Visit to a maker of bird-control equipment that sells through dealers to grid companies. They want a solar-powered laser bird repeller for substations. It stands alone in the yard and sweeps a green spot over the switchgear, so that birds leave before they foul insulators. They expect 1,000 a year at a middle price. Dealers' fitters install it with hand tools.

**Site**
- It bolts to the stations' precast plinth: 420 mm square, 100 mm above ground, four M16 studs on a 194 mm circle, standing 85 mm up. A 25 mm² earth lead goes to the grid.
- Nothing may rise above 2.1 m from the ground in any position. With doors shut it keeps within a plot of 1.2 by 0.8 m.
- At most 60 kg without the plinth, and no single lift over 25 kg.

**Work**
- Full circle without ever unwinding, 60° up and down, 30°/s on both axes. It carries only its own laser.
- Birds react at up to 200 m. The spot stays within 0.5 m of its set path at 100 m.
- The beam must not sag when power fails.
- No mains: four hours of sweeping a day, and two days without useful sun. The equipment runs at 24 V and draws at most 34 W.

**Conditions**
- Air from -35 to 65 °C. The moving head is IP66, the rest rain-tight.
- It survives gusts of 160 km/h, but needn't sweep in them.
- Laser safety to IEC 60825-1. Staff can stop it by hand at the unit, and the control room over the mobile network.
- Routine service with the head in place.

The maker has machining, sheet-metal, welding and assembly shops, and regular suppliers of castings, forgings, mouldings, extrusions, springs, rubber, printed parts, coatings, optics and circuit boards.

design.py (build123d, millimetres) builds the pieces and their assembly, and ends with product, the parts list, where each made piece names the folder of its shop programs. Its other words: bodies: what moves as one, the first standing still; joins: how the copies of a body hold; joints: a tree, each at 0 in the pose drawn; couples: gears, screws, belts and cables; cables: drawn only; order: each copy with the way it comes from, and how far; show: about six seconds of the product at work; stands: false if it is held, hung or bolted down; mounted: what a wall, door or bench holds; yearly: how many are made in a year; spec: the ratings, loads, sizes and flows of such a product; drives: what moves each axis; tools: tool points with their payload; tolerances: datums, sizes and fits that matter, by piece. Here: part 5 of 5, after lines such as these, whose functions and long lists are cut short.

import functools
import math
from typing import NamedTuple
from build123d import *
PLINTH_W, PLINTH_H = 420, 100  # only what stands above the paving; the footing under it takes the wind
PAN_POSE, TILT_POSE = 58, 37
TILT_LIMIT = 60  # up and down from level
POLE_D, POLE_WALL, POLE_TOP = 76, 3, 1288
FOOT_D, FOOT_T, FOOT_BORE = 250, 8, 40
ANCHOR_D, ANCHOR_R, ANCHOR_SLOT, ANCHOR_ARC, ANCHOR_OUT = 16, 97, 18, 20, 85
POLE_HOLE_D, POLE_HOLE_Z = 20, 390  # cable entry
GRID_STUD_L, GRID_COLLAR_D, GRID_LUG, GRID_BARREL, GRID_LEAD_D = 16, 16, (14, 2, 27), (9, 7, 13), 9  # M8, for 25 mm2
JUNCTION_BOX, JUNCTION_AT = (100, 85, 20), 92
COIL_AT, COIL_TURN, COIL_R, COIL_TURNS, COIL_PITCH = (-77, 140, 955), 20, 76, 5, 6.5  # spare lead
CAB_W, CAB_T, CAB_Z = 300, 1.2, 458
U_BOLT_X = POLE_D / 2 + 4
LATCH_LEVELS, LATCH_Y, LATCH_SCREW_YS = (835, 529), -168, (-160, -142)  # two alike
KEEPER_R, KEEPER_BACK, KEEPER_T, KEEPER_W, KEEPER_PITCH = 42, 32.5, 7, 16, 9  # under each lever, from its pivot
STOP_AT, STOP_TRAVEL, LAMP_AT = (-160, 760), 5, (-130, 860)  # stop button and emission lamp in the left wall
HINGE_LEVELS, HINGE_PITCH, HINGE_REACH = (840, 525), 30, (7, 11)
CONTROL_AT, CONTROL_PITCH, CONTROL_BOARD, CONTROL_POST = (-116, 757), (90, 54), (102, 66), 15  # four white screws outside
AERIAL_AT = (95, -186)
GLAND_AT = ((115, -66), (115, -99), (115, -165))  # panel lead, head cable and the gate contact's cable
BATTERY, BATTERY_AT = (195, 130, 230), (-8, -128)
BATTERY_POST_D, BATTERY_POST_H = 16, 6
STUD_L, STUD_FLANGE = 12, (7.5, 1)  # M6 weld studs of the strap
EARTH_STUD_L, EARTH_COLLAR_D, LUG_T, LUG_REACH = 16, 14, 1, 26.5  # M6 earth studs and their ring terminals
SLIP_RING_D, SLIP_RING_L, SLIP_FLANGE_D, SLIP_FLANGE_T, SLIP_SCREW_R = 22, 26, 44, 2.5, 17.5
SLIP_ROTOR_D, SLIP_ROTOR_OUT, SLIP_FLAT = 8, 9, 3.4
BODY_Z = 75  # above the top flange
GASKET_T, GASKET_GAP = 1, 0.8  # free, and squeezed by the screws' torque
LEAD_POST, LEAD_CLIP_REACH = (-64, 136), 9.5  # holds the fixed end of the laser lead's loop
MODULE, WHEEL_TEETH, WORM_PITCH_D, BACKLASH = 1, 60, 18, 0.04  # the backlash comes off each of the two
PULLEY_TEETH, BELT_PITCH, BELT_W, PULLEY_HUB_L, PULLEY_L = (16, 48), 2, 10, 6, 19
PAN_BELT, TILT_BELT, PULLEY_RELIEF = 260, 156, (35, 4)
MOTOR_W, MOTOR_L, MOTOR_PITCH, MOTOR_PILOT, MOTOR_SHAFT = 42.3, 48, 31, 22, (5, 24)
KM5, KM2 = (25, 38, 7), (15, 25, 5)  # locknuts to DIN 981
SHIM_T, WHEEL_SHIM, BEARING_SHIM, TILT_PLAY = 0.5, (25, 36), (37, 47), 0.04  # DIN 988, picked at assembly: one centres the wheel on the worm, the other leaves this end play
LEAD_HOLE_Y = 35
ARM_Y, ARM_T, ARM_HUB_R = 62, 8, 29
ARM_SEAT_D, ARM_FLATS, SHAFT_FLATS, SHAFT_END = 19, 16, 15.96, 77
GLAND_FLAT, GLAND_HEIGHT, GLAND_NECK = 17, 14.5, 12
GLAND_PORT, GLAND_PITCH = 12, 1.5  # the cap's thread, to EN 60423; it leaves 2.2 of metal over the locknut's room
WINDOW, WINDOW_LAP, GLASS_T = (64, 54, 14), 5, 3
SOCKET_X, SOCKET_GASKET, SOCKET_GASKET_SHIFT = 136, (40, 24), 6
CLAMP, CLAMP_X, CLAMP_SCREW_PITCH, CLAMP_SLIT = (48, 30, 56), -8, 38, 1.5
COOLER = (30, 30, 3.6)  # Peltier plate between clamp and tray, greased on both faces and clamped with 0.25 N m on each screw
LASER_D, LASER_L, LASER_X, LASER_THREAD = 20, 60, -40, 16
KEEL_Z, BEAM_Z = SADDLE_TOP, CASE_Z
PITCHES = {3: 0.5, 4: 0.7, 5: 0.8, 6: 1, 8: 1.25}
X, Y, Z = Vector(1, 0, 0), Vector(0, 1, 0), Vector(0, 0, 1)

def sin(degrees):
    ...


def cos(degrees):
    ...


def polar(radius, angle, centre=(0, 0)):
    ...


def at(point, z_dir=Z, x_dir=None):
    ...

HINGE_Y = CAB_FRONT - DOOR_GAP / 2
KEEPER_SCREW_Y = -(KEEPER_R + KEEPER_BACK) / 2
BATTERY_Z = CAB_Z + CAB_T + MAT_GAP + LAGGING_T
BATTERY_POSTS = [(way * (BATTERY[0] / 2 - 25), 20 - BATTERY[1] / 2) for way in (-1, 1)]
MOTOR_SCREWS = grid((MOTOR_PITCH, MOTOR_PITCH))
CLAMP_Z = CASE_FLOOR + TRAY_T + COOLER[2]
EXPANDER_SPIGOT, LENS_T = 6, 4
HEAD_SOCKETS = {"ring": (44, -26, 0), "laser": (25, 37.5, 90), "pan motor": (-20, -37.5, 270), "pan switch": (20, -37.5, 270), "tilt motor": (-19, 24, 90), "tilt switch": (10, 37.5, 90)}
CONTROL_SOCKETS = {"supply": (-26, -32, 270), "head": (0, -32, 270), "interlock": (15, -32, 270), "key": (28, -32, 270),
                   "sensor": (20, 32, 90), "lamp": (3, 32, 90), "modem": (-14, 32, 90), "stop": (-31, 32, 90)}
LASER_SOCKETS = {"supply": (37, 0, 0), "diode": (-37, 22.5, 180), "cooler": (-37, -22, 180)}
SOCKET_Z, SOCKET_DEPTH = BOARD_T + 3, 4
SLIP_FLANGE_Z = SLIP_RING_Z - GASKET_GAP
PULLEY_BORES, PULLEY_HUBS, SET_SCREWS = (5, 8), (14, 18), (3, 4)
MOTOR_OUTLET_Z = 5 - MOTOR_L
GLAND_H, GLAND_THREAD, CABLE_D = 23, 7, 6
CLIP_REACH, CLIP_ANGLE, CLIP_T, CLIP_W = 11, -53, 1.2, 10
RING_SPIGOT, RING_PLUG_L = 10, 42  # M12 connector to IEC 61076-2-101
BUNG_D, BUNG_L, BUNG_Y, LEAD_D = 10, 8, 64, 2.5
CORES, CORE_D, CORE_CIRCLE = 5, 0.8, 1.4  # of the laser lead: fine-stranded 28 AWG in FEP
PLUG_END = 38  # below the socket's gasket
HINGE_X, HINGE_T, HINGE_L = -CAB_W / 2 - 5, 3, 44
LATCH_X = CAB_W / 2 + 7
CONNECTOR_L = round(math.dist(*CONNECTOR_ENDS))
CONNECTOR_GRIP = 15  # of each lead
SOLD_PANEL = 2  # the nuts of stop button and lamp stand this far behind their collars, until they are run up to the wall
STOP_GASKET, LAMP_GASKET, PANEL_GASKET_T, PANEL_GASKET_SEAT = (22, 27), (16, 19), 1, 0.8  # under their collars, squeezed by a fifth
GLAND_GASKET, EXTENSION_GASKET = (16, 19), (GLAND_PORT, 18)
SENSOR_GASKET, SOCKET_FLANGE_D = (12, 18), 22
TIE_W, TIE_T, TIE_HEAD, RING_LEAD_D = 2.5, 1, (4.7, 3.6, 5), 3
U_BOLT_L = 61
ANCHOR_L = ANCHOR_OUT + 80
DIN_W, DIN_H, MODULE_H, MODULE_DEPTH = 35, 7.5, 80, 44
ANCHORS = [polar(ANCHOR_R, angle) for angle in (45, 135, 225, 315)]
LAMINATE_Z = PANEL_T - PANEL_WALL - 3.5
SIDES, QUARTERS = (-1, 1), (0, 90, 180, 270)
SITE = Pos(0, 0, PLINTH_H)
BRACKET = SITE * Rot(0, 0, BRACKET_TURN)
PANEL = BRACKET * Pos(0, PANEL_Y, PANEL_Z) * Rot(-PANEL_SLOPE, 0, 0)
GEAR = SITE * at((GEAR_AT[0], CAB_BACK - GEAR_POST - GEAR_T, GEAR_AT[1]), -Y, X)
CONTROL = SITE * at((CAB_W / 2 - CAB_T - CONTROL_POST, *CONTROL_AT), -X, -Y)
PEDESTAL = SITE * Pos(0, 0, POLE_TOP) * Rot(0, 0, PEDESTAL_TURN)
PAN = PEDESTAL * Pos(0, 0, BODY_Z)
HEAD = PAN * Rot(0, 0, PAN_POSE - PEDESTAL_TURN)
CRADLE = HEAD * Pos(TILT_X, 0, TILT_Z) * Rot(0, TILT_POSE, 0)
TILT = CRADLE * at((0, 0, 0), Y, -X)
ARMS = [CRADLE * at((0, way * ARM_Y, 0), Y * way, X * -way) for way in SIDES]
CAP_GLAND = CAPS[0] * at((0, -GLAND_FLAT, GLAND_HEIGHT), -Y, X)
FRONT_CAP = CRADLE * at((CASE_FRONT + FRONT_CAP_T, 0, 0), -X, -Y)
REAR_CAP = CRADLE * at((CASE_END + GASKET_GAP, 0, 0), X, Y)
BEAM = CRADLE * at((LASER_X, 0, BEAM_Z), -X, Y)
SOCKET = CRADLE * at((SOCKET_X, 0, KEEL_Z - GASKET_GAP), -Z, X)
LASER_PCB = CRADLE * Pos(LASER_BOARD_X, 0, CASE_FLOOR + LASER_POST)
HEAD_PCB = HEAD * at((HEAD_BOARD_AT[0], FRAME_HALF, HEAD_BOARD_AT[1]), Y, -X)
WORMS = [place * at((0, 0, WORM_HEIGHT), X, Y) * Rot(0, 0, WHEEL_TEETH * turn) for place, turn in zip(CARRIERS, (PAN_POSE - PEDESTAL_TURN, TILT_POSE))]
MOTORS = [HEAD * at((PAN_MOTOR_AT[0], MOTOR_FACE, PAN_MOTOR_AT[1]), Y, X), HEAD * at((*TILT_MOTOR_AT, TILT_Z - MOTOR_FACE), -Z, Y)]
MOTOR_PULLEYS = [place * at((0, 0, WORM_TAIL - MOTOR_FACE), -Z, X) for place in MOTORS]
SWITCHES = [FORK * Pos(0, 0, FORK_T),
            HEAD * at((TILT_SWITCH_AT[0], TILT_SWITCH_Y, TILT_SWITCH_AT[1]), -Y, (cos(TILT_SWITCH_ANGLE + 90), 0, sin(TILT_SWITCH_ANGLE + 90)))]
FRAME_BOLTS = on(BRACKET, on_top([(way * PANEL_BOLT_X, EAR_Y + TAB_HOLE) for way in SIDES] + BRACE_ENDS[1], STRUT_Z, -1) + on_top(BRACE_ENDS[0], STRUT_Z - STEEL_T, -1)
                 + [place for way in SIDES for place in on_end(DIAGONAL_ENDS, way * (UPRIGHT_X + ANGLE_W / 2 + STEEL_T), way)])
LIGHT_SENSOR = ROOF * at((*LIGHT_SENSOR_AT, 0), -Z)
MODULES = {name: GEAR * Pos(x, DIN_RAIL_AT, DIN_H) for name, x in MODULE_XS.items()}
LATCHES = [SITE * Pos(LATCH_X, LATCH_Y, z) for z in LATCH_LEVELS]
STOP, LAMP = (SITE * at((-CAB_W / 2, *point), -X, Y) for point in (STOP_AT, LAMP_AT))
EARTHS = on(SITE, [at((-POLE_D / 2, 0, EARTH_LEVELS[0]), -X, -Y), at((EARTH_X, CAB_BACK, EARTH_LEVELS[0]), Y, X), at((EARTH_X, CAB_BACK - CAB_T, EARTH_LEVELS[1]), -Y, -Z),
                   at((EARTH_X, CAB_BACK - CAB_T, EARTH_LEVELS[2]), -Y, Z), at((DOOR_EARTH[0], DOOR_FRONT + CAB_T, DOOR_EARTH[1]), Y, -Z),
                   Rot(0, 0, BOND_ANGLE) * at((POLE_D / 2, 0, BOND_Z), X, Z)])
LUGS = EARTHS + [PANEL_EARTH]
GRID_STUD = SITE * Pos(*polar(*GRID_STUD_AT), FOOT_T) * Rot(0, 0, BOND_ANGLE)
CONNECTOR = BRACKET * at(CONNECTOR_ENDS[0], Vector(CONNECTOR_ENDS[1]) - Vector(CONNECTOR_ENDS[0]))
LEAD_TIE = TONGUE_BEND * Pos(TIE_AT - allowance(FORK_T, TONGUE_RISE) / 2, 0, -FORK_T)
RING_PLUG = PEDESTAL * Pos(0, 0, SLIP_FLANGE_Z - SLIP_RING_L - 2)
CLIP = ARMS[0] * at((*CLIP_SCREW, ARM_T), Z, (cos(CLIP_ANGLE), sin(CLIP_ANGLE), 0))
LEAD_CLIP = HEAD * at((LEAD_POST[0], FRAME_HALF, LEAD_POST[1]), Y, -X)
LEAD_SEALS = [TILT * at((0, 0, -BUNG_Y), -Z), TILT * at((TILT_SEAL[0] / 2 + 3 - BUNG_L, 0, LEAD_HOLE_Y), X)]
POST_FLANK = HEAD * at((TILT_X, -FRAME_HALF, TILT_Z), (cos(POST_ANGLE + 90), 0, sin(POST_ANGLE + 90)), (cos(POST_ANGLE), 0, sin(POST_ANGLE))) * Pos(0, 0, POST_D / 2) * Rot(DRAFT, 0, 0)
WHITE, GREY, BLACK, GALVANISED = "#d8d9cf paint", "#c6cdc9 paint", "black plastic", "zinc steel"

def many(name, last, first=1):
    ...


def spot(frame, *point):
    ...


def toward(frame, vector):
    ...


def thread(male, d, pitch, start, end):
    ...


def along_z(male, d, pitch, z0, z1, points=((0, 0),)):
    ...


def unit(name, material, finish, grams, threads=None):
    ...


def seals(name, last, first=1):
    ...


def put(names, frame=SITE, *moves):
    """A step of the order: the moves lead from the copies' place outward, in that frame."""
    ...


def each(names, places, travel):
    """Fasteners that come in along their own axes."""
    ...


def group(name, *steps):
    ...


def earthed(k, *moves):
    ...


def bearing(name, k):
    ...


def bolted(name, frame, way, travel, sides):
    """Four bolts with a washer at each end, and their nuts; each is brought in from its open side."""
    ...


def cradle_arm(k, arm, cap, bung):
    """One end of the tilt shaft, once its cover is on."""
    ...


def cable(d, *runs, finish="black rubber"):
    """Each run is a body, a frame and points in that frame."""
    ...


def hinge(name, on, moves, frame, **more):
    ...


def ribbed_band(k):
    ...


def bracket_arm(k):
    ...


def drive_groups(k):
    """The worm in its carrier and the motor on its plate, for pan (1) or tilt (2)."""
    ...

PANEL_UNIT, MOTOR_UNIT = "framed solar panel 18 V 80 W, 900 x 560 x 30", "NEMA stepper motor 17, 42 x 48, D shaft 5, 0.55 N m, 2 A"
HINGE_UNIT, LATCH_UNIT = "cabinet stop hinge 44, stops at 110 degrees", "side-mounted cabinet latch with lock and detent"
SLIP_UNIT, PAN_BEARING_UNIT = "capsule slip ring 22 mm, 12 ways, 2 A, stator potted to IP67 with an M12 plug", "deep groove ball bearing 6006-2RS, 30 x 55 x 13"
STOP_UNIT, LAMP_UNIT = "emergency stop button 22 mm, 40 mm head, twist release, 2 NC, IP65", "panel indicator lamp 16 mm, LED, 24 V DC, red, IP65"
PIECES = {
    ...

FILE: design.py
    "Grease elbow": unit("push-in elbow M5, 4 mm tube, swivelling, all metal, 20 bar", "brass, nickel plated", "nickel", 11, along_z(True, 5, 0.8, 0, -4)),
    "Grease tube": unit("nylon tube 4 x 2.5, 140 long", "PA12", "white plastic", 1.1) | {"flexible": True},
    "Lead seal": unit("silicone single-wire seal for a 9 mm bore and a 2.5 mm lead", "silicone", "grey rubber", 0.7),
    "Shaft bung": unit("silicone blanking plug for a 9 mm bore", "silicone", "grey rubber", 0.7),
    "Pan bearing inner ring": unit(PAN_BEARING_UNIT, "bearing steel 100Cr6", "steel", 40),
    "Pan bearing outer ring": unit(PAN_BEARING_UNIT, "bearing steel 100Cr6", "steel", 76),
    "Key": unit("parallel key DIN6885 A 6 x 6 x 20, steel C45", "steel C45", "bright steel", 5.3),
    "Shaft locknut": unit("slotted round nut KM5, M25x1.5, DIN 981", "steel", "steel", 28, along_z(False, KM5[0], 1.5, 0, KM5[2])),
    "Arm locknut": unit("slotted round nut KM2, M15x1, DIN 981", "steel", "steel", 10, along_z(False, KM2[0], 1, 0, KM2[2])),
    "Shaft lock washer": unit("tab lock washer MB5, 25 x 42 x 1.25, DIN 5406", "steel", "steel", 6),
    "Arm lock washer": unit("tab lock washer MB2, 15 x 28 x 1, DIN 5406", "steel", "steel", 2.4),
    **{name: unit(f"shim ring {bore} x {d} x {SHIM_T}, steel, DIN 988", "steel", "steel", grams) for name, (bore, d), grams in (("Wheel shim", WHEEL_SHIM, 2.1), ("Bearing shim", BEARING_SHIM, 2.6))},
    "Pan seal": unit("rotary shaft seal 40 x 52 x 7, type A, nbr", "rubber", "black rubber", 12),
    "Tilt seal": unit("rotary shaft seal 22 x 35 x 7, type A, nbr", "rubber", "black rubber", 9),
    "Plinth": unit("precast concrete plinth 420 x 420 with four M16 sockets", "concrete", "#8f918a matt paint", 41000, along_z(False, ANCHOR_D, 2, 0, ANCHOR_OUT - ANCHOR_L - 3, ANCHORS)),
    "Grommet": unit("rubber sealing grommet for a 20 mm hole and a 6 mm cable, 3 mm panel", "rubber EPDM", "black rubber", 3) | {"flexible": True},
    "Panel frame": unit(PANEL_UNIT, "aluminium", "aluminium", 1100),
    "Panel glass": unit(PANEL_UNIT, "glass", "white", 4200),
    "Panel cells": unit(PANEL_UNIT, "silicon", "dark blue", 220),
    "Junction box": unit(PANEL_UNIT, "ASA", BLACK, 90),
    "U-bolt": unit("U-bolt M8 for a 76 mm pipe, galvanised", "steel", GALVANISED, 95, [thread(True, 8, 1.25, (x, -U_BOLT_L, 0), (x, -30, 0)) for x in (-U_BOLT_X, U_BOLT_X)]),
    "Door seal": unit("self-adhesive hollow EPDM foam seal 13 x 22, ASTM D1056 2A1, 50 N a metre at 30 %, as a frame", "foam", "black rubber", 45),
    "Hinge leaf": unit(HINGE_UNIT, "zinc", GREY, 22),
    "Door leaf": unit(HINGE_UNIT, "zinc", GREY, 14),
    "Latch body": unit(LATCH_UNIT, "zinc", "black paint", 75, [thread(False, 4, 0.7, (CAB_W / 2 - LATCH_X, y - LATCH_Y, 0), (CAB_W / 2 - LATCH_X + 7, y - LATCH_Y, 0)) for y in LATCH_SCREW_YS]),
    "Latch lever": unit(LATCH_UNIT, "zinc", "black paint", 50),
    "Latch keeper": unit("keeper for the side-mounted cabinet latch, two M3 threads", "zinc", "black paint", 6,
                         [thread(False, 3, 0.5, *[(CAB_W / 2 - LATCH_X + x, KEEPER_SCREW_Y, way * KEEPER_PITCH / 2) for x in (0, KEEPER_T)]) for way in SIDES]),
    "Stop button": unit(STOP_UNIT, "PA6", "yellow plastic", 14, along_z(True, 22, 1.5, -0.5, -13)),
    "Stop button head": unit(STOP_UNIT, "PA6", "red plastic", 14),
    "Stop button nut": unit(STOP_UNIT, "PA6", "grey plastic", 4, along_z(False, 22, 1.5, -SOLD_PANEL, -SOLD_PANEL - 6)),
    "Stop button contacts": unit(STOP_UNIT, "PA6", "grey plastic", 28),
    **{name: unit(f"flat rubber sealing washer {bore} x {d} x {PANEL_GASKET_T}", "rubber EPDM", "black rubber", grams)
       for name, (bore, d), grams in (("Stop button gasket", STOP_GASKET, 0.2), ("Lamp gasket", LAMP_GASKET, 0.1), ("Sensor gasket", SENSOR_GASKET, 0.2),
                                      ("Gland gasket", GLAND_GASKET, 0.1), ("Extension gasket", EXTENSION_GASKET, 0.2))},
    "Emission lamp": unit(LAMP_UNIT, "brass, nickel plated", "nickel", 23, along_z(True, 16, 1, 0, -24)),
    "Lamp lens": unit(LAMP_UNIT, "PC", "red plastic", 0.4),
    "Lamp nut": unit(LAMP_UNIT, "brass, nickel plated", "nickel", 2.4, along_z(False, 16, 1, -SOLD_PANEL, -SOLD_PANEL - 2.5)),
    "Floor gland": unit("black nylon gland M16 x 1.5 for 6 mm cable, IP68", "PA6", BLACK, 6.4, along_z(True, 16, 1.5, 0, -GLAND_THREAD)),
    "Hub gland": unit("white nylon gland M16 x 1.5 for 6 mm cable, IP68", "PA6", "white plastic", 6.4, along_z(True, 16, 1.5, 0, -GLAND_THREAD)),
    "Gland nut": unit("gland locknut M16 x 1.5, nylon", "PA6", BLACK, 1.3, along_z(False, 16, 1.5, 0, 5)),
    "Gland plug": unit("nylon sealing plug for a 6 mm cable gland", "PA6", BLACK, 0.8),
    "Gland extension": unit("gland enlarger M12 x 1.5 to M16 x 1.5", "brass, nickel plated", "nickel", 18,
                            along_z(True, GLAND_PORT, GLAND_PITCH, 0, -GLAND_THREAD) + along_z(False, 16, 1.5, GLAND_NECK, GLAND_NECK - GLAND_THREAD - 2)),
    "Aerial": unit("4G stub aerial, panel mount, IP67", "ASA", BLACK, 25, along_z(True, 6.35, 0.706, 0, -10)),
    "Aerial nut": unit("hex nut 1/4-36 for SMA", "brass, nickel plated", "nickel", 0.5, along_z(False, 6.35, 0.706, 0, 2)),
    "Light sensor": unit("daylight sensor M12, panel mount, IP67, 3.3 V", "PC", BLACK, 6, along_z(True, 12, 1, 0, -14)),
    "Sensor nut": unit("hex lock nut M12x1, 15 across flats, 2.5 high", "brass, nickel plated", "nickel", 1.6, along_z(False, 12, 1, 0, 2.5)),

    "Battery": unit("low-temperature LiFePO4 battery 12.8 V 60 Ah with 30 W heater, thermostat and thermal fuse, protection board and thermistor", "ABS", BLACK, 7500),
    "Terminal boot": unit("insulating boot for a 16 mm battery terminal", "rubber EPDM", "black rubber", 2),
    "Battery mat": unit("self-adhesive EPDM foam pad 170 x 110 x 8", "foam", "black rubber", 20),
    "Charge controller": unit("solar charge controller 12 V 10 A, for LiFePO4", "aluminium", "blue paint", 230),
    "Converter": unit("DC converter 12 V to 24 V 3 A, potted", "aluminium", "aluminium", 150),
    "DIN rail": unit("top-hat rail 35 x 7.5 x 190, EN 60715", "steel", GALVANISED, 62),
    "Breaker": unit("DC circuit breaker and isolator, 4 poles, 10 A, DIN rail", "PA6", "white plastic", 420),
    "Surge protector": unit("DC surge protector 48 V, DIN rail", "PA6", "light grey plastic", 190),
    "Key switch": unit("key switch 1 NO, 24 V 2 A, DIN rail", "PA6", "light grey plastic", 90),
    "Modem": unit("4G modem with RS485, 24 V 2 W, DIN rail", "PC-ABS", "dark grey plastic", 110),
    "Control standoff": unit("hexagon standoff M4 x 15, female-female, 7 across flats, brass", "brass", "brass", 4.2,
                             along_z(False, 4, 0.7, 0, CONTROL_POST / 2) + along_z(False, 4, 0.7, CONTROL_POST, CONTROL_POST / 2)),
    "Nylon screw": unit("pan head screw M4 x 8, nylon", "PA6", "white plastic", 0.25, along_z(True, 4, 0.7, 0, -8)),
    "Slip ring": unit(SLIP_UNIT, "PBT-GF30", BLACK, 28, along_z(True, 12, 1, -SLIP_RING_L, -SLIP_RING_L - RING_SPIGOT)),
    "Slip ring rotor": unit(SLIP_UNIT, "brass", "brass", 8),
    "Stepper motor": unit(MOTOR_UNIT, "laminated steel", "black paint", 362, along_z(False, 3, 0.5, 0, -4.5, MOTOR_SCREWS)),
    "Motor shaft": unit(MOTOR_UNIT, "stainless steel 303", "ground steel", 10),
    **{name: unit(f"timing pulley GT2, {PULLEY_TEETH[k]} teeth, 10 mm belt, bore {PULLEY_BORES[k]}", "aluminium 6061", "aluminium", grams,
                  [thread(False, SET_SCREWS[k], PITCHES[SET_SCREWS[k]], (PULLEY_BORES[k] / 2, 0, PULLEY_HUB_L / 2), (PULLEY_HUBS[k] / 2, 0, PULLEY_HUB_L / 2))])
       for k, (name, grams) in enumerate((("Motor pulley", 4), ("Worm pulley", 25)))},
    **{name: unit(f"timing belt GT2, 10 wide, endless, {length} long", "rubber", "black rubber", length / 80) | {"flexible": True} for name, length in (("Pan belt", PAN_BELT), ("Tilt belt", TILT_BELT))},
    "Home switch": unit("slotted optical home switch, 5 mm slot, 3.3 to 24 V", "PBT-GF30", BLACK, 3),
    "Vent": unit("membrane breather vent M6, IP67", "stainless steel 316", "dark grey paint", 3, along_z(True, 6, 1, 0, -6)),
    "Cable clip": unit("nylon P-clip 6 mm, 10 wide, M4", "PA6", "light grey plastic", 0.7) | {"flexible": True},
    "Lead clip": unit("nylon P-clip 2.5 mm, 10 wide, M4", "PA6", BLACK, 0.5) | {"flexible": True},
    "Lead tie": unit("cable tie 2.5 x 100, nylon, 80 N", "PA6", BLACK, 0.1) | {"flexible": True},
    "Window": unit("window glass 74 x 64 x 3, anti-reflection coated", "glass", "clear glass", 33),
    "Shield spacer": unit("aluminium round spacer M4 x 11, plain, outside 8", "aluminium", "aluminium", 1.1),
    "Laser socket": unit("GX16 sealed panel socket, 5 pins, long thread, 22 mm flange, 125 V 5 A", "zinc alloy, nickel plated", "nickel", 15, along_z(True, 16, 1, 0, -14) + along_z(True, 16, 1, 2.5, 11)),
    "Socket nut": unit("hex lock nut M16x1, 19 across flats, 2.5 high", "brass, nickel plated", "nickel", 2.3, along_z(False, 16, 1, 0, 2.5)),
    "Laser plug": unit("GX16 sealed plug, 5 contacts, 6 mm cable, 200 V 5 A", "zinc alloy, nickel plated", "nickel", 24, along_z(False, 16, 1, 4, 11)),
    "Laser module": unit("green laser diode module 520 nm, 20 x 60, 6 V 0.3 A, with thermistor", "brass", "brass", 90, along_z(False, LASER_THREAD, 0.75, 0, -EXPANDER_SPIGOT - 2)),
    "Diode cooler": unit("Peltier module TES1-12703, 30 x 30 x 3.6, sealed edge, 15 V 3 A", "ceramic", "white", 13),
    "Diverging lens": unit("singlet lens 10 mm, plano-concave, f -15 mm, glass", "glass", "clear glass", 0.7),
    "Collimating lens": unit("singlet lens 25 mm, plano-convex, f 100 mm, glass", "glass", "clear glass", 3),
}

BODIES = {
    "stand": ["Plinth-1"],
    "head": ["Frame-1", "Neck ring-1", "Pan seal-1", "Pan motor plate-1", "Tilt motor bracket-1", "Pan belt-1", "Tilt belt-1", "Gap pad-1", "Head board-1", "Bearing bridge-1", "Near cover-1",
             "Far cover-1", "Side screw-1", "Vent-1", "Grease plug-1", "Slip ring rotor-1", "Neck O-ring-1", "Drive tube-1", "Drive tube screw-1", "Drive fork-1",
             "Grease tube-1", "Lead clip-1", "Lead clip screw-1", "Lead tie-1", "Bearing shim-1", *many("Grease elbow", 2), *many("Stop pad", 2), *many("Dowel", 10), *many("Cover bolt", 6), *many("Motor screw", 8),
             *seals("Screw", 13, 9), *seals("Plug", 1)]
    + [copy for name in ("Pan bearing outer ring", "Tilt bearing outer ring", "Worm carrier", "Preload cup", "Stepper motor", "Home switch", "Bridge screw", "Body gasket", "Tilt seal")
       for copy in many(name, 2)]
    + [copy for name in ("Neck screw", "Worm bearing outer ring", "Pan carrier screw", "Tilt carrier screw", "Motor plate screw", "Switch screw", "Head board screw") for copy in many(name, 4)],
    "cradle": ["Key-3", "Worm wheel-2", "Shaft locknut-3", "Shaft lock washer-3", "Vent-2", *many("Cap screw", 6), *many("End cap screw", 8), *many("Clinch nut", 12, 11), *seals("Screw", 15, 14)]
    + [f"{name}-1" for name in ("Tilt shaft", "Tilt flag", "Near arm", "Far arm", "Gland cap", "Hub cap", "Gland extension", "Hub gland", "Cable clip", "Clip screw", "Saddle", "Thrust collar",
                                "Shaft bung", "Laser housing", "Front cap", "Window", "Rear cap", "Sunshield", "Laser socket", "Socket nut", "Laser plug", "Optics tray", "Laser clamp",
                                "Laser module", "Expander tube", "Lens cell", "Cell screw", "Diverging lens", "Collimating lens", "Laser board", "Diode cooler", "Socket gasket", "Wheel shim",
                                "Extension gasket", "Gland gasket")]
    + [copy for name in ("Tilt bearing inner ring", "Lead seal", "Arm collar", "Arm locknut", "Cap O-ring", "Cap gasket", "Shield spacer", "Shield screw", "Tray screw", "Clamp screw",
                         "Pinch screw", "Arm lock washer") for copy in many(name, 2)]
    + [copy for name in ("Arm screw", "Foot screw", "Board post", "Laser board screw") for copy in many(name, 4)],
    **{f"{axis} worm": [f"Worm-{k}", f"Worm shaft-{k}", f"Worm pin-{k}", f"Worm pulley-{k}", f"Worm pulley screw-{k}", *many("Worm bearing inner ring", 2 * k, 2 * k - 1)]
       for k, axis in enumerate(("pan", "tilt"), 1)},
    **{f"{axis} rotor": [f"Motor shaft-{k}", f"Motor pulley-{k}", f"Motor pulley screw-{k}"] for k, axis in enumerate(("pan", "tilt"), 1)},
    "door": ["Door-1", "Door seal-1", *[f"Earth {part}-5" for part in ("stud", "terminal", "washer", "spring washer", "nut")], *many("Door leaf", 2), *many("Clinch nut", 4), *many("Hinge screw", 8, 5),
             *many("Latch keeper", 2), *many("Keeper screw", 4)],
    "stop button": ["Stop button head-1"],
    "upper latch": ["Latch lever-1"],
    "lower latch": ["Latch lever-2"],
}


def joined(how, pieces, to):
    return [[piece, other, how] for piece, other in zip(pieces, [to] * len(pieces) if isinstance(to, str) else to)]


JOINS = [
    *joined("weld", ["Foot flange-1", "Top flange-1", *many("Foot gusset", 4), *many("Top gusset", 4)], "Pole-1"),
    *joined("weld", many("Foot gusset", 4), "Foot flange-1"), *joined("weld", many("Top gusset", 4), "Top flange-1"),
    *joined("weld", many("Arm spacer", 4) * 2, sorted(many("Clamp band", 2) * 2) + sorted(many("Arm back", 2) * 2)), *joined("weld", many("Band rib", 16), sorted(many("Clamp band", 4) * 4)),
    *joined("weld", many("Arm web", 4) * 2, sorted(many("Arm back", 2) * 2) + many("Arm ear", 4)),
    *joined("weld", ["Cabinet floor-1", "Door header-1", "Cabinet roof-1", *many("Cabinet rail", 2)], "Cabinet shell-1"),
    *joined("weld", many("Earth stud", 6), ["Pole-1", *["Cabinet shell-1"] * 3, "Door-1", "Pole-1"]), *joined("weld", many("Strap stud", 2), "Cabinet floor-1"),
    ["Grid stud-1", "Foot flange-1", "weld"], ["Laser module-1", "Laser clamp-1", "clamp"], *joined("press", many("Grease elbow", 2), "Grease tube-1"),
    # Clinch nuts and posts hold by the sheet that flows into their undercut; those in the cabinet's walls are sealed by its coat
    *joined("press", many("Blind clinch nut", 4) + many("Gear post", 4), "Cabinet shell-1"), *joined("press", many("Clinch nut", 4), "Door-1"),
    *joined("press", many("Clinch nut", 10, 5), "Gear plate-1"), *joined("press", many("Clinch nut", 12, 11) + many("Board post", 4), "Optics tray-1"),
    *joined("press", [*many("Lead seal", 2), "Shaft bung-1"], "Tilt shaft-1"), *joined("press", many("Terminal boot", 2), "Battery-1"), ["Gland plug-1", "Floor gland-3", "press"],
    # The two dowels through the frame's floor go in with retaining compound, which seals them
    *joined("press", many("Dowel", 10) + ["Pan bearing outer ring-2"], "Frame-1"), ["Pan bearing inner ring-1", "Pan shaft-1", "press"],
    *joined("press", many("Tilt bearing inner ring", 2), "Tilt shaft-1"), *joined("press", many("Worm bearing inner ring", 4), sorted(many("Worm shaft", 2) * 2)),
    *joined("press", many("Worm pin", 2) * 2, many("Worm", 2) + many("Worm shaft", 2)),
    *joined("press", ["Pan seal-1", *many("Tilt seal", 2)], ["Neck ring-1", "Near cover-1", "Far cover-1"]),
    *joined("snap", [f"{name}-1" for name in MODULES], "DIN rail-1"), ["Grommet-1", "Pole-1", "snap"],
    *joined("glue", ["Diverging lens-1", "Collimating lens-1"], ["Expander tube-1", "Lens cell-1"]), ["Window-1", "Front cap-1", "glue"], ["Door seal-1", "Door-1", "glue"],
    ["Battery mat-1", "Cabinet floor-1", "glue"], ["Lamp lens-1", "Emission lamp-1", "glue"], *joined("glue", [*many("Stop pad", 2), "Gap pad-1"], "Frame-1"),
    ["Rating plate-1", "Cabinet shell-1", "glue"], ["Socket gasket-1", "Laser housing-1", "glue"], ["Lead tie-1", "Drive fork-1", "tie"],
    # The lagging is held by double-sided tape, and its seams are closed with foil tape
    *joined("glue", ["Lagging lid-1", "Lagging back-1", "Lagging front-1", *many("Lagging end", 2)], "Battery-1"), ["Lagging base-1", "Battery mat-1", "glue"],
    # The panel comes laminated, and bedded in silicone, from its maker
    *joined("glue", ["Panel frame-1", "Panel cells-1", "Junction box-1"], "Panel glass-1"),
]

ORDER = [
    put("Plinth-1"), put(many("Anchor stud", 4), SITE, Z * 90),  # on site the studs are cast into the footing
    group("pole", put("Foot flange-1"), put("Pole-1", SITE, Z * 20), put("Top flange-1", SITE, Z * 20),
          *[put([f"Foot gusset-{k}", f"Top gusset-{k}"], Rot(0, 0, angle), X * 90) for k, angle in enumerate(QUARTERS, 1)],
          *each(["Earth stud-1", "Earth stud-6", "Grid stud-1"], [EARTHS[0], EARTHS[5], GRID_STUD], 10), put("Grommet-1", SITE, Y * -15), *earthed(1), *earthed(6)),
    put("@pole", SITE, Z * 100), put(many("Anchor washer", 4), SITE, Z * 90), put(many("Anchor nut", 4), SITE, Z * 90), put("Grid terminal-1", SITE, Z * 20), put("Grid nut-1", SITE, Z * 20),
    # bracket
    *[ribbed_band(k) for k in range(1, 5)], bracket_arm(1), bracket_arm(2), put("@arm 1", BRACKET, Y * 60), put("@arm 2", BRACKET, Y * 60),
    put("@band 3", BRACKET, Y * -60), put("@band 4", BRACKET, Y * -60), *bolted("Band", BRACKET, -Y, 38, [-X, X] * 2),
    put(["Left upright-1", "Right upright-1"], BRACKET, Y * 40), *bolted("Arm", BRACKET, -Y, 40, [X, -X] * 2), put(["Left strut-1", "Right strut-1"], BRACKET, Z * -40),
    put("Diagonal-1", BRACKET, X * -20), put("Diagonal-2", BRACKET, X * 20), put("Cross brace-1", BRACKET, Z * -20), put("Cross brace-2", BRACKET, Z * 20),
    *each(many("Bracket bolt", 10), FRAME_BOLTS, 20), *[put(f"Bracket nut-{k}", BRACKET, Z * 40, X * -90 * way) for k, way in enumerate(SIDES, 1)],
    *each(many("Bracket nut", 10, 3), FRAME_BOLTS[2:], -14),
    # cabinet
    group("control board", put("Control board-1"), put(many("Control standoff", 4), CONTROL, Z * -12), put(many("Nylon screw", 4), CONTROL, Z * 10)),
    group("gear plate", put("Gear plate-1"), put(many("Clinch nut", 10, 5), GEAR, Z * -10), put(["Charge controller-1", "Converter-1", "DIN rail-1"], GEAR, Z * 20),
          put(many("Gear screw", 6), GEAR, Z * 10), put([f"{name}-1" for name in MODULES], GEAR, Z * 15)),
    group("floor", put("Cabinet floor-1"), put(many("Strap stud", 2), SITE, Z * 20)),
    group("cabinet", put("Cabinet shell-1"), put(many("Blind clinch nut", 4), SITE, X * 10), put(many("Gear post", 4), SITE, Y * 20), *each(many("Earth stud", 4, 2), EARTHS[1:4], 10),
          put("@floor", SITE, Z * -25), put("Door header-1", SITE, Z * 70), put("Cabinet roof-1", SITE, Z * 50), put(many("Cabinet rail", 2), SITE, Y * 20),
          *earthed(2), *earthed(3, X * 20, Y * -170), *earthed(4, X * 20, Y * -170),
          *[put([f"Latch body-{k}", f"Latch lever-{k}"], SITE, X * 20) for k in (1, 2)], put(seals("Screw", 4), SITE, X * -30, Y * -90), put(many("Latch screw", 4), SITE, X * -30, Y * -90),
          put(many("Floor gland", 3) + ["Aerial-1", "Vent-3"], SITE, Z * -15), put(many("Gland nut", 3) + ["Aerial nut-1"], SITE, Z * 25, X * -20, Y * -150),
          put("Gland plug-1", SITE, Z * -20),
          put("Vent nut-1", SITE, Z * 25, X * 20, Y * -150),
          put("Sensor gasket-1", LIGHT_SENSOR, Z * 10), put("Light sensor-1", LIGHT_SENSOR, Z * 20), put("Sensor nut-1", SITE, Plane(LIGHT_SENSOR).z_dir * -70, Y * -150),
          put("@control board", SITE, X * -25, Y * -200), put(seals("Screw", 8, 5), SITE, X * 10), put(many("Nylon screw", 8, 5), SITE, X * 12), put("Rating plate-1", SITE, X * 10)),
    put("@cabinet", SITE, Y * -60), put(many("U-bolt", 2), SITE, Y * 110), put(seals("U-bolt", 4), SITE, Y * -20), put(many("U-bolt nut", 4), SITE, Y * -20),
    put("@gear plate", SITE, Y * -180), put(many("Gear plate screw", 4), SITE, Y * -12),
    put(["Stop button gasket-1", "Lamp gasket-1"], STOP, Z * 10), put(["Stop button-1", "Stop button head-1"], STOP, Z * 16), put("Stop button nut-1", SITE, X * 22, Y * -60), put("Stop button contacts-1", SITE, X * 8, Y * -60),
    put(["Emission lamp-1", "Lamp lens-1"], LAMP, Z * 30), put("Lamp nut-1", SITE, X * 30, Y * -90),
    group("battery", put("Battery-1"), put(many("Terminal boot", 2), SITE, Z * 10), *[put(f"Lagging end-{k}", SITE, X * 20 * way) for k, way in enumerate(SIDES, 1)],
          put("Lagging back-1", SITE, Y * 20), put("Lagging front-1", SITE, Y * -20), put("Lagging lid-1", SITE, Z * 20)),
    # The strap lies loose on its studs while the lagged battery slides under it
    put("Battery mat-1", SITE, Z * 18, Y * -180), put("Lagging base-1", SITE, Z * 15, Y * -180), put("Battery strap-1", SITE, Z * 18, X * 8, Y * -110), put("@battery", SITE, Y * -180),
    *[put(f"Strap {part}-{k}", SITE, Z * 25, Y * -40, X * 7.5, Y * -60) for k in (1, 2) for part in ("washer", "nut")],
    group("door", put("Door-1"), put(many("Clinch nut", 4), SITE, X * 4, Y * 20), put("Earth stud-5", EARTHS[4], Z * 10),
          put(many("Latch keeper", 2), SITE, X * 8), put(many("Keeper screw", 4), SITE, X * -8, Y * 20), put("Door seal-1", SITE, Y * 20), *earthed(5)),
    put("@door", SITE, X * -7.5 + Y / 2, Y * -60), *[put([f"Hinge leaf-{k}", f"Door leaf-{k}"], SITE, X * -15) for k in (1, 2)], put(many("Hinge screw", 8), SITE, X * -12),
    # head
    *drive_groups(1), *drive_groups(2),
    group("pan shaft", put("Pan shaft-1"), put(bearing("Pan", 1), PAN, Z * 75), put(many("Key", 2), PAN, X * 8)),
    group("neck ring", put("Neck ring-1"), put("Pan seal-1", HEAD, Z * -10), put("Neck O-ring-1", HEAD, Z * 6)),
    group("pedestal", put("Pedestal-1"), put("Hub O-ring-1", SITE, Z * 6)),
    group("tilt shaft", put("Tilt shaft-1"), put("Key-3", TILT, X * 8), put("Tilt flag-1", TILT, Z * 100), put("Worm wheel-2", TILT, Z * 100), put("Wheel shim-1", TILT, Z * 75),
          put("Thrust collar-1", TILT, Z * 75), put(bearing("Tilt", 2), TILT, Z * 75), put("Shaft lock washer-3", TILT, Z * 10, -X, Z * 50), put("Shaft locknut-3", TILT, Z * 60), put(bearing("Tilt", 1), TILT, Z * -50)),
    group("near cover", put("Near cover-1"), put("Tilt seal-1", HEAD, Y * 25)), group("far cover", put("Far cover-1"), put("Tilt seal-2", HEAD, Y * -25)),
    group("slip ring", put("Slip ring plate-1"), put("Ring gasket-1", SITE, Z * -5), put(["Slip ring-1", "Slip ring rotor-1"], SITE, Z * -15), put(many("Slip ring screw", 3), SITE, Z * -10),
          put("Drive tube-1", SITE, Z * 12), put("Drive tube screw-1", HEAD, X * 6)),
    group("lens cell", put("Lens cell-1"), put("Collimating lens-1", BEAM, Z * 10)),
    group("expander", put("Expander tube-1"), put("Diverging lens-1", BEAM, Z * -8), put("@lens cell", BEAM, Z * 25)),
    group("optics", put("Optics tray-1"), put(many("Board post", 4), CRADLE, Z * -15), put(many("Clinch nut", 12, 11), CRADLE, Z * 10),
          put("Diode cooler-1", CRADLE, Z * 10), put("Laser clamp-1", CRADLE, Z * 10), put(many("Clamp screw", 2), CRADLE, Z * -20), put("Laser module-1", BEAM, Z * 60), put(many("Pinch screw", 2), CRADLE, Y * -30),
          put("@expander", BEAM, Z * 10), put("Laser board-1", CRADLE, Z * 10), put(many("Laser board screw", 4), CRADLE, Z * 10), put("Cell screw-1", BEAM, Y * -6)),
    group("front cap", put("Front cap-1"), put("Window-1", FRONT_CAP, Z * -10)),
    group("laser housing", put("Laser housing-1"), put("@optics", CRADLE, X * -255), put([*seals("Screw", 15, 14), "Socket gasket-1"], CRADLE, Z * -10),
          put(many("Tray screw", 2) + ["Laser socket-1"], CRADLE, Z * -20), put("Socket nut-1", CRADLE, Z * 8, X * 70),
          put("Cap gasket-1", FRONT_CAP, Z * 10), put("@front cap", FRONT_CAP, Z * 15), put(many("End cap screw", 4), FRONT_CAP, Z * 25),
          put("Cap gasket-2", REAR_CAP, Z * 10), put("Rear cap-1", REAR_CAP, Z * 15), put(many("End cap screw", 8, 5) + ["Vent-2"], REAR_CAP, Z * 25),
          put(many("Shield spacer", 2), CRADLE, Z * 10), put("Sunshield-1", CRADLE, Z * 50), put(many("Shield screw", 2), CRADLE, Z * 25),
          put("Saddle-1", CRADLE, Z * -10), put(many("Foot screw", 4), CRADLE, Z * -30)),
    group("head", put("Frame-1"), put(many("Stop pad", 2), POST_FLANK, Z, Y * -30),
          put("@carrier 1", HEAD, Y * 90), put(many("Dowel", 8, 7), HEAD, Z * -25), put(seals("Screw", 12, 9), HEAD, Z * -10), put(many("Pan carrier screw", 4), HEAD, Z * -25),
          put(bearing("Pan", 2), HEAD, Z * -70), put("Wheel spacer-1", HEAD, Z * -55), put("Worm wheel-1", HEAD, X * 6.5, Y * -70), put("@pan shaft", HEAD, Z * -80),
          put("Pan flag-1", HEAD, Z * 10.5, Y * -60), put("Shaft lock washer-2", HEAD, Z * 9.5, Y * -60), put("Shaft locknut-2", HEAD, Z * 8.2, Y * -60), put("@neck ring", HEAD, Z * -50), put(many("Neck screw", 4), HEAD, Z * -20),
          put("Drive fork-1", HEAD, Y * 42), put("Home switch-1", HEAD, Y * 30), put(many("Switch screw", 2), HEAD, Y * 30), put("Home switch-2", HEAD, Y * -35), put(many("Switch screw", 4, 3), HEAD, Y * -35),
          put("@tilt shaft", HEAD, Y * -115), put(many("Dowel", 4), HEAD, Y * -12), put(many("Dowel", 6, 5), HEAD, Y * 12),
          put("Bearing shim-1", HEAD, Y * -40), put("Bearing bridge-1", HEAD, Y * -45), put(many("Bridge screw", 2), HEAD, Y * -25),
          put("@carrier 2", HEAD, X * 4, Y * -60), put(many("Dowel", 10, 9), HEAD, Y * 35), put(many("Tilt carrier screw", 4), HEAD, Y * 35),
          put("@motor 1", HEAD, Y * 70), put(many("Motor plate screw", 2), HEAD, Y * 15), put("@motor 2", HEAD, Y * -60), put(many("Motor plate screw", 4, 3), HEAD, Y * -50),
          {"put": ["Pan belt-1", "Tilt belt-1"], "in_place": "wound"},  # each is slipped over its pulleys, and tensioned by the slots of the motor's plate
          put(many("Grease elbow", 2), HEAD, Y * 30), {"put": ["Grease tube-1"], "in_place": "threaded"},
          put("Gap pad-1", HEAD, Y * 20), put("Head board-1", HEAD, Y * 20), put(many("Head board screw", 4), HEAD, Y * 10),
          # Both covers are still off when the slip ring's leads come up the drive tube and are plugged in
          put("@pedestal", HEAD, Z * -40), put("Shaft lock washer-1", HEAD, Z * -45), put("Shaft locknut-1", HEAD, Z * -45), put("Pedestal O-ring-1", HEAD, Z * -30),
          put("@slip ring", HEAD, Z * -160), {"put": ["Lead tie-1"], "in_place": "tied"},
          put(many("Ring plate screw", 2), HEAD, Z * -40), put("Head plug-1", HEAD, Z * -12), put("Pedestal plate-1", PEDESTAL, Y * -10), put(many("Pedestal plate screw", 4), PEDESTAL, Y * -10),
          put("Body gasket-1", HEAD, Y * -45), put("@near cover", HEAD, Y * -45), put(seals("Screw", 13, 13), HEAD, Y * -10), put("Side screw-1", HEAD, Y * -35),
          # The laser cable goes through gland, cap and shaft with bare crimp contacts, which click into their plug before the far cover goes on
          *cradle_arm(1, "Near arm-1", "Gland cap-1", "Lead seal-1"),
          *[put(copy, CAP_GLAND, Z * 10) for copy in ("Extension gasket-1", "Gland extension-1", "Gland gasket-1", "Hub gland-1")],
          put("Lead seal-2", LEAD_SEALS[1], Z * 8), put("Lead clip-1", HEAD, Y * 10), put("Lead clip screw-1", HEAD, Y * 14),
          put("Body gasket-2", HEAD, Y * 45), put("@far cover", HEAD, Y * 45), put(many("Cover bolt", 6), HEAD, Y * 105), *cradle_arm(2, "Far arm-1", "Hub cap-1", "Shaft bung-1"),
          put(seals("Plug", 1), HEAD, X * -10), put(["Vent-1", "Grease plug-1"], HEAD, X * -12),
          put("@laser housing", CRADLE, Z * 70), put(many("Arm screw", 2), ARMS[0], Z * 15), put(many("Arm screw", 4, 3), ARMS[1], Z * 15),
          put("Laser plug-1", SOCKET, Z * 12), put("Cable clip-1", CLIP, Z * 10), put("Clip screw-1", CLIP, Z * 12)),
    put("@head", SITE, Z * 60), *bolted("Flange", PEDESTAL, Z, 32, [X, Y, -X, -Y]),
    # panel
    put("Panel connector-1", BRACKET, Y * 600), put(["Panel frame-1", "Panel glass-1", "Panel cells-1", "Junction box-1"], PANEL, Z * 40), put(many("Bracket bolt", 14, 11), PANEL, Z * -20),
    *[put(many("Bracket nut", 14, first)[::2], PANEL, Z * 12, X * -35 * way, Z * -60) for first, way in zip((11, 12), SIDES)],
    put("Bond bolt-1", PANEL, Z * 16.5, Y * 35, Z * -40), put("Bond washer-1", PANEL, Z * -16), *earthed(7),
]


def plugged(board, socket, lead=6):
    """The last two points of a cable that ends in this socket."""
    x, y, angle = socket
    return board, *[(*polar(reach, angle, (x, y)), SOCKET_Z) for reach in (lead, -SOCKET_DEPTH)]


COIL = [(COIL_R * cos(60 * k), -COIL_PITCH * k / 6, -COIL_R * sin(60 * k)) for k in range(6 * COIL_TURNS + 1)]
GRID_LEAD = [(GRID_LUG[2], 5.5), (60, 5.5), (130, -3), (185, -3), (216, -9), (238, -42), (240, -FOOT_T - PLINTH_H + 5)]  # over the plinth's far edge, and into the ground
SLACK = [(*polar(26, 90 * k), POLE_TOP - 450 + 25 * k) for k in range(13)]  # in the pole, so that the head lifts off as far as its plug
(PANEL_GLAND, HEAD_GLAND), (MINUS_POST, PLUS_POST) = GLAND_AT[:2], [(BATTERY_AT[0] + x, BATTERY_AT[1] + y) for x, y in BATTERY_POSTS]
BATTERY_TOP, GLAND_END = BATTERY_Z + BATTERY[2] + BATTERY_POST_H, CAB_Z - GLAND_H
WIRE_Y = -ARM_Y - ARM_T - GLAND_HEIGHT


def terminal(name, shift, end=-1, lead=10):
    """The last two points of a cable that ends in a module on the rail, from below (-1) or above (1)."""
    return MODULES[name], (shift, end * (MODULE_H / 2 + lead), 35), (shift, end * MODULE_H / 2, 35)


def lug(k, lead=8):
    """The last two points of a wire that ends in the terminal on an earth stud."""
    return LUGS[k - 1], *[(LUG_REACH + reach, 0, STUD_FLANGE[1] + 3) for reach in (lead, 0)]


def backward(run):
    return run[0], *run[:0:-1]


def stripped(*runs):
    """A length of the laser lead without its sheath: the cores lie side by side round this way."""
    core, across = cable(CORE_D, *runs), Vector(toward(TILT, Z))
    frames = [(body, at(point, way, across.cross(Vector(way))), way) for body, point, way in core["through"]]
    return [core | {"through": [[body, spot(frame, *polar(CORE_CIRCLE / 2, 360 * k / CORES), 0), way] for body, frame, way in frames]} for k in range(CORES)]


# Rails
#   Panel, 18 V 4.5 A: connector, panel lead, surge protector, two poles of the breaker, charge controller.
#   Battery, 12.8 V 10 A: two wires, the breaker's other two poles, charge controller; its load output feeds the converter.
#   24 V 3 A: converter, control board, 2.5 A fuse, stop button, gate relay, head cable, slip ring (two ways a pole), head board. It also feeds the modem.
#   Laser, 24 V 0.2 A: control board, 0.315 A fuse, remote interlock, gate relay, key switch, normally open relay, inrush resistors, head cable, slip ring,
#     head board, laser lead, laser board. The control board reads this rail back, and the emission lamp hangs on it.
#   Cooler, 5 V 1 A: the head board's 24 V, 0.5 A fuse, the laser lead's fifth core, a regulator on the laser board.
#   3.3 V 0.1 A: a regulator on the control board, and one on the head board.
#   Earth, 4 mm2: surge protector and door to the cabinet, cabinet and panel frame to the pole; 25 mm2 from the pole's foot to the station's grid.
# Loads
#   Pan and tilt motors, 2 A peak a phase: a chopper driver each on the head board, by four leads. A driver that reports a stall puts the beam out.
#   Pan and tilt home switches: inputs of the head board, by three leads.
#   Laser diode, 0.23 A at -35 C to 0.28 A when hot, and its thermistor: current source with a band-gap reference on the laser board, by four leads.
#   Diode cooler, 0.7 A: thermostat on the laser board, on at 45 C and off at 41 C, by two leads.
#   Light sensor: input of the control board. RS485 joins modem, control board and head board.
#   Stop button: its two contacts, in series, cut drives and beam by two leads; released, it leaves them at rest until a start command.
#   Gate relay, on the control board: it has a contact in the drives' rail and one in the laser's, and its coil hangs behind the latter.
#     So an open gate drops it, and only a start command from the control room pulls it in again.
#   The control board keeps the beam off until sweep zones are stored.
#   Each lead of the control board has a plug of its own kind: supply XH 2, light sensor XH 3, modem XH 4, head XH 5, stop button VH 2, lamp PH 2, key switch PH 3,
#     remote interlock a 2-way terminal block.
#   There is no brake, encoder or fan. The breaker's one handle isolates both panel and battery.
CABLES = [
    cable(CABLE_D, ("stand", PANEL, (0, JUNCTION_AT + JUNCTION_BOX[1] / 2 + 18, LAMINATE_Z - 10), (0, 162, LAMINATE_Z - 12)), ("stand", BRACKET, (9, 205, 1138)),
          ("stand", CONNECTOR, *[(0, 0, z) for z in (-12, 0, CONNECTOR_GRIP)])),
    cable(CABLE_D, ("stand", CONNECTOR, *[(0, 0, CONNECTOR_L + z) for z in (-CONNECTOR_GRIP, 0, 10)]), ("stand", BRACKET * Pos(COIL_AT) * Rot(0, 0, COIL_TURN), *COIL),
          ("stand", BRACKET, (8, 112, 860), (50, 45, 760)),
          ("stand", SITE, (60, 0, 640), (59, -6, 550), (58, -12, CAB_Z + 7), (72, -34, CAB_Z - 36), (98, -56, CAB_Z - 42), (*PANEL_GLAND, GLAND_END - 2), (*PANEL_GLAND, GLAND_END + 6), (*PANEL_GLAND, CAB_Z + 10),
           (*PANEL_GLAND, 650), (114, -72, 715), (102, -104, 746), (25, -114, 760)), ("stand", *terminal("Surge protector", 9))),
    cable(4, ("stand", *backward(terminal("Surge protector", -9, lead=4))), ("stand", GEAR, (-11, -18, 40), (-23, -25, 39), (-35, -19, 41)), ("stand", *terminal("Breaker", 18, lead=4))),
    cable(4, ("stand", *backward(terminal("Breaker", 18, 1))), ("stand", GEAR, (-54, 120, 42), (-96, 106, 42), (-106, 70, 42), (-104, 0, 42), (-84, -42, 42), (-76, -64, 42), (-74, -77, 28), (-72, -67, 15), (-72, -64, 14))),
    *[cable(4, ("stand", SITE, (*post, BATTERY_TOP), (*post, BATTERY_TOP + 12)), ("stand", *terminal("Breaker", shift)), finish=finish)
      for post, shift, finish in ((MINUS_POST, -27, "black rubber"), (PLUS_POST, -9, "red plastic"))],
    cable(4, ("stand", *backward(terminal("Breaker", -18, 1, 4))), ("stand", GEAR, (-79, 110, 44), (-102, 105, 49), (-103, 60, 49), (-101, -20, 49), (-84, -48, 50), (-58, -56, 47), (-48, -67, 42), (-45, -77, 28), (-42, -67, 15), (-42, -64, 14))),
    cable(4, ("stand", GEAR, (-12, -64, 14), (-6, -72, 14), (8, -77, 14), (42, -76, 14), (56, -70, 14), (62, -61, 14))),
    cable(4, ("stand", GEAR, (82, -61, 14), (87, -68, 14), (100, -73, 15)), ("stand", SITE, (104, -83, 723), (108, -85, 703), (118, -88, 690), (129, -90, 702)), ("stand", *plugged(CONTROL, CONTROL_SOCKETS["supply"]))),
    cable(4, ("stand", *backward(terminal("Surge protector", 0, 1))), ("stand", SITE, (-22, -102, 921), (-110, -80, 902), (-134, -66, 860), (-132, -57, 770)),
          ("stand", *lug(4)), finish="green plastic"),
    cable(4, ("stand", *backward(lug(3))), ("stand", SITE, (-130, -61, 602), (-136, -110, 590), (-134, -160, 630), (-125, -196, 705)), ("door", *lug(5)), finish="green plastic"),
    cable(4, ("stand", *backward(lug(2))), ("stand", SITE, (-56, -44, 568)), ("stand", *lug(1, 6)), finish="green plastic"),
    cable(4, ("stand", *backward(lug(6))), ("stand", SITE, (-36, 52, 1234), (-52, 80, 1258)), ("stand", *lug(7)), finish="green plastic"),
    cable(GRID_LEAD_D, ("stand", GRID_STUD, *[(reach, 0, z) for reach, z in GRID_LEAD]), finish="green plastic"),
    cable(4, ("stand", STOP, (0, -19, -39), (0, -30, -39)), ("stand", SITE, (-104, -160, 880), (-70, -140, 924), (0, -100, 924), (100, -84, 914), (129, -85, 870)),
          ("stand", *plugged(CONTROL, CONTROL_SOCKETS["stop"]))),
    cable(3, ("stand", LAMP, (0, 0, -26), (0, 0, -29)), ("stand", SITE, (-101, -135, 860), (-90, -137, 903), (0, -130, 906), (100, -124, 900), (129, -119, 860)),
          ("stand", *plugged(CONTROL, CONTROL_SOCKETS["lamp"]))),
    # The remote interlock's socket leaves the works empty: nothing turns or fires until the site's gate contact is wired to it
    cable(3, ("stand", *backward(terminal("Key switch", 0))), ("stand", SITE, (48, -126, 756), (100, -150, 734), (109, -156, 708), (118, -152, 696), (129, -145, 707)), ("stand", *plugged(CONTROL, CONTROL_SOCKETS["key"]))),
    cable(3, ("stand", *backward(terminal("Modem", 8, 1))), ("stand", SITE, (91, -106, 913), (128, -102, 870)), ("stand", *plugged(CONTROL, CONTROL_SOCKETS["modem"]))),
    cable(2, ("stand", *backward(terminal("Modem", 8))), ("stand", SITE, (88, -140, 762), (110, -180, 725), (113, -186, 640), (113, -186, 560), (113, -186, CAB_Z + 24), (106, -186, CAB_Z + 16.5), (101, -186, CAB_Z + 16),
                                                             (95.5, -186, CAB_Z + 12), (*AERIAL_AT, CAB_Z + 10))),
    cable(3, ("stand", LIGHT_SENSOR, (0, 0, PANEL_GASKET_SEAT - 14), (0, 0, -20)), ("stand", SITE, (-102, -130, 887), (90, -150, 898), (132, -138, 850)), ("stand", *plugged(CONTROL, CONTROL_SOCKETS["sensor"]))),
    cable(CABLE_D, ("stand", *backward(plugged(CONTROL, CONTROL_SOCKETS["head"]))),
          ("stand", SITE, (*HEAD_GLAND, 620), (*HEAD_GLAND, CAB_Z + 10), (*HEAD_GLAND, GLAND_END + 6), (*HEAD_GLAND, GLAND_END - 2), (96, -100, CAB_Z - 45), (38, -96, CAB_Z - 60), (2, -66, POLE_HOLE_Z),
           (0, -POLE_D / 2 - 6, POLE_HOLE_Z), (0, 8 - POLE_D / 2, POLE_HOLE_Z), (0, -6, POLE_HOLE_Z + 16), (0, 0, POLE_HOLE_Z + 70), (0, 0, POLE_HOLE_Z + 150), (0, -20, POLE_TOP - 490), *SLACK, (4, 8, POLE_TOP - 115)),
          ("stand", RING_PLUG, (0, 0, -RING_PLUG_L - 20), (0, 0, -RING_PLUG_L))),
    # The slip ring's leads are drawn taut over the drive tube's mouth and tied down, 5 mm from the tilt belt
    cable(RING_LEAD_D, ("head", HEAD, (0, 0, SLIP_FLANGE_Z + SLIP_ROTOR_OUT - BODY_Z), (2.2, 0, 55), (2.2, 0, 69), (-0.4, 0, 75.6), (-6.8, 0, 78.2), (-11, 0, 77.4)),
          ("head", LEAD_TIE, (0, 0, RING_LEAD_D / 2 + 0.2)), ("head", HEAD, (-20, 2, 81.8), (-23.5, 10, 85.5), (-24, 26, 86), (-18, 35, 86)),
          ("head", *plugged(HEAD_PCB, HEAD_SOCKETS["ring"], 4))),
    cable(2.5, ("head", MOTORS[0], (MOTOR_W / 2 + 2.5, 0, MOTOR_OUTLET_Z + 2.5), (MOTOR_W / 2 + 3, 0, -25)), ("head", HEAD, (83.5, 22, 38), (79, 35, 46), (64, 38, 56)),
          ("head", *plugged(HEAD_PCB, HEAD_SOCKETS["pan motor"]))),
    cable(2.5, ("head", MOTORS[1], (MOTOR_W / 2 + 1.5, 0, MOTOR_OUTLET_Z), (MOTOR_W / 2 + 10, 0, MOTOR_OUTLET_Z)), ("head", HEAD, (57, 18, 147), (57, 27, 156), (57, 35, 154)),
          ("head", *plugged(HEAD_PCB, HEAD_SOCKETS["tilt motor"]))),
    cable(1.5, ("head", SWITCHES[0], (3.5, 2, 12), (10, 2, 12)), ("head", HEAD, (18, 25, 76), (18, 30, 69), (18, 35, 69)), ("head", *plugged(HEAD_PCB, HEAD_SOCKETS["pan switch"], 3))),
    cable(1.5, ("head", SWITCHES[1], (3.5, 2, 12), (10, 1, 12)), ("head", HEAD, (-52, -15, 173), (-53, -2, 165), (-52, 10, 163), (-43, 17, 164), (0, 18, 166), (20, 28, 164), (26, 37, 159)),
          ("head", *plugged(HEAD_PCB, HEAD_SOCKETS["tilt switch"], 3))),
    # The laser cable is one piece: its 6 mm jacket ends in the gland, and its inner sheath goes on. Between the shaft's seal and the clip the sheath is stripped,
    # and the free cores take the tilt in one bow.
    cable(LEAD_D, ("cradle", CRADLE, (0, WIRE_Y, -GLAND_FLAT - GLAND_NECK), (0, WIRE_Y, -9), (0, -SHAFT_END, 0), (0, -BUNG_Y - BUNG_L, 0), (0, -BUNG_Y, 0), (2.5, 18, 0),
                         (2.5, 26, 0), (0, 32.5, 0), (-6, LEAD_HOLE_Y, 0), (-10, LEAD_HOLE_Y, 0)), ("cradle", LEAD_SEALS[1], (0, 0, BUNG_L))),
    *stripped(("cradle", LEAD_SEALS[1], (0, 0, BUNG_L / 2), (0, 0, BUNG_L)), ("cradle", CRADLE, (-20.5, 37.5, -2), (-25.5, 42, -6.5), (-26, 48.5, -15.5)),
              ("head", HEAD, (-61.5, 48, 120), (-68, 43, 118.5), (-72.5, 37.5, 124)), ("head", LEAD_CLIP, *[(LEAD_CLIP_REACH, y, LEAD_D / 2 + CLIP_T) for y in (-CLIP_W / 2, 0)])),

    cable(LEAD_D, ("head", LEAD_CLIP, *[(LEAD_CLIP_REACH, y, LEAD_D / 2 + CLIP_T) for y in (-CLIP_W / 2, 0, 8)]),
          ("head", HEAD, (-68, 36, 160), (-34, 37, 169), (4, 38, 165)), ("head", *plugged(HEAD_PCB, HEAD_SOCKETS["laser"], 4))),
    # The loop under the housing leaves its plug to the rear and the far side, and clears the head with the beam 60 degrees up
    cable(CABLE_D, ("cradle", CRADLE, (0, WIRE_Y, -GLAND_FLAT - GLAND_NECK), (0, WIRE_Y, -48), (2, WIRE_Y, -57), (24, -84, -66), (42, -84, -33), (49, -78, 26), (57, -76, 55)),
          ("cradle", CLIP, *[(CLIP_REACH, y, CABLE_D / 2 + CLIP_T) for y in (-6, 6)]),
          ("cradle", CRADLE, (94, -69, 78), (138, -37, 71), (170, -4, 54), (180, 26, 43), (166, 46, 51), (146, 36, 63), (138, 9, 69), (SOCKET_X, 0, KEEL_Z - GASKET_GAP - PLUG_END))),
    cable(2.5, ("cradle", CRADLE, (SOCKET_X, 0, KEEL_Z - GASKET_GAP + 14), (SOCKET_X, 0, 139), (127, 0, 151)), ("cradle", *plugged(LASER_PCB, LASER_SOCKETS["supply"]))),
    cable(2, ("cradle", CRADLE, (LASER_X + LASER_L, 0, BEAM_Z), (25, 0, BEAM_Z), (33, 10, 170), (26, 22, 166), (15, 23, 164), (10, 23, 156)), ("cradle", *plugged(LASER_PCB, LASER_SOCKETS["diode"]))),
    cable(2, ("cradle", CRADLE, *[(CLAMP_X - reach, -10, CLAMP_Z - COOLER[2] / 2) for reach in (COOLER[0] / 2, CLAMP[0] / 2, CLAMP[0] / 2 + 3)], (-44, -14, 140), (-37, -22, 147), (-20, -22, 148.6)),
          ("cradle", *plugged(LASER_PCB, LASER_SOCKETS["cooler"]))),
]

product = {
    "name": "Solar laser bird repeller, outdoor pan-tilt robot",
    "yearly": 1000,
    "pieces": PIECES,
    "bodies": BODIES,
    "joins": JOINS,
    "joints": [
        hinge("pan", "stand", "head", HEAD),
        hinge("tilt", "head", "cradle", TILT, range=[-TILT_LIMIT - TILT_POSE, TILT_LIMIT - TILT_POSE]),
        *[hinge(f"{axis} {part}", "head", f"{axis} {part}", place) for part, places in (("worm", WORMS), ("rotor", MOTOR_PULLEYS)) for axis, place in zip(("pan", "tilt"), places)],
        *[hinge(name, "stand", name, LATCHES[k - 1], range=[0, 70], holds_by=[f"Latch lever-{k}", f"Latch body-{k}"]) for k, name in enumerate(("upper latch", "lower latch"), 1)],
        hinge("door", "stand", "door", SITE * at((HINGE_X, HINGE_Y, HINGE_LEVELS[0]), -Z), range=[0, 110], after={"upper latch": 70, "lower latch": 70}, holds_by="hand"),
        {"name": "stop button", "type": "slide", "on": "stand", "moves": "stop button", "at": spot(STOP, 0, 0, 0), "axis": toward(STOP, -Z), "range": [0, STOP_TRAVEL]},
    ],
    # The belts' teeth aren't drawn: their true ratio is 3 to 1
    "couples": [couple for k, axis in enumerate(("pan", "tilt"), 1) for couple in (
        {"follows": f"{axis} worm", "drive": axis, "ratio": WHEEL_TEETH, "between": [f"Worm-{k}", f"Worm wheel-{k}"]},
        {"follows": f"{axis} rotor", "drive": f"{axis} worm", "between": [f"Motor pulley-{k}", f"Worm pulley-{k}"], "belt": f"{axis.capitalize()} belt-1"})],
    # Half the holding torque, through 180 to 1, gives 16 N m with the greased worm at 34 %, and 12 at 26 %. The worms hold the load without power.
    "drives": [{"joint": axis, "by": [f"Stepper motor-{k}", f"Motor shaft-{k}"], "rated": 10, "peak": 12, "speed": 30} for k, axis in enumerate(("pan", "tilt"), 1)],
    # The head carries nothing but its own laser housing.
    "tools": [{"on": "Window-1", "at": spot(FRONT_CAP, 0, BEAM_Z, GLASS_T), "payload_kg": 0}],
    "cables": CABLES,
    "order": ORDER,
    "show": [{"move": {"pan": -70, "tilt": -25}, "seconds": 1.5}, {"move": {"pan": -130, "tilt": -55}, "seconds": 1.5},
             {"move": {"pan": 60, "tilt": 8}, "seconds": 3}, {"move": {"pan": 0, "tilt": 0}, "seconds": 1.5}],
    "tolerances": {"Tilt shaft": {"features": [{"at": [way * SHAFT_FLATS / 2, 0, end * (ARM_Y + ARM_T / 2)], "place": 0.02} for way in SIDES for end in SIDES]}},
    "stands": False,
    "mounted": ["Plinth-1"],
    # In frost the battery heats itself to 10 C from the panel before it takes charge: lagged, it loses 0.37 W/K, or 17 W of its heater's 30 at -35 C.
    # The beam is blanked while the diode is over 60 C; the cooler holds it at 55 C in air of 65 C.
    # IP66 is the head's; the cabinet is rain-tight
    "spec": {"grams": 49000 + 41000, "volts": 24, "watts": 34, "ip": 66, "use": "outdoor", "celsius": [-35, 65], "hot": {"Battery-1": 10}},
}
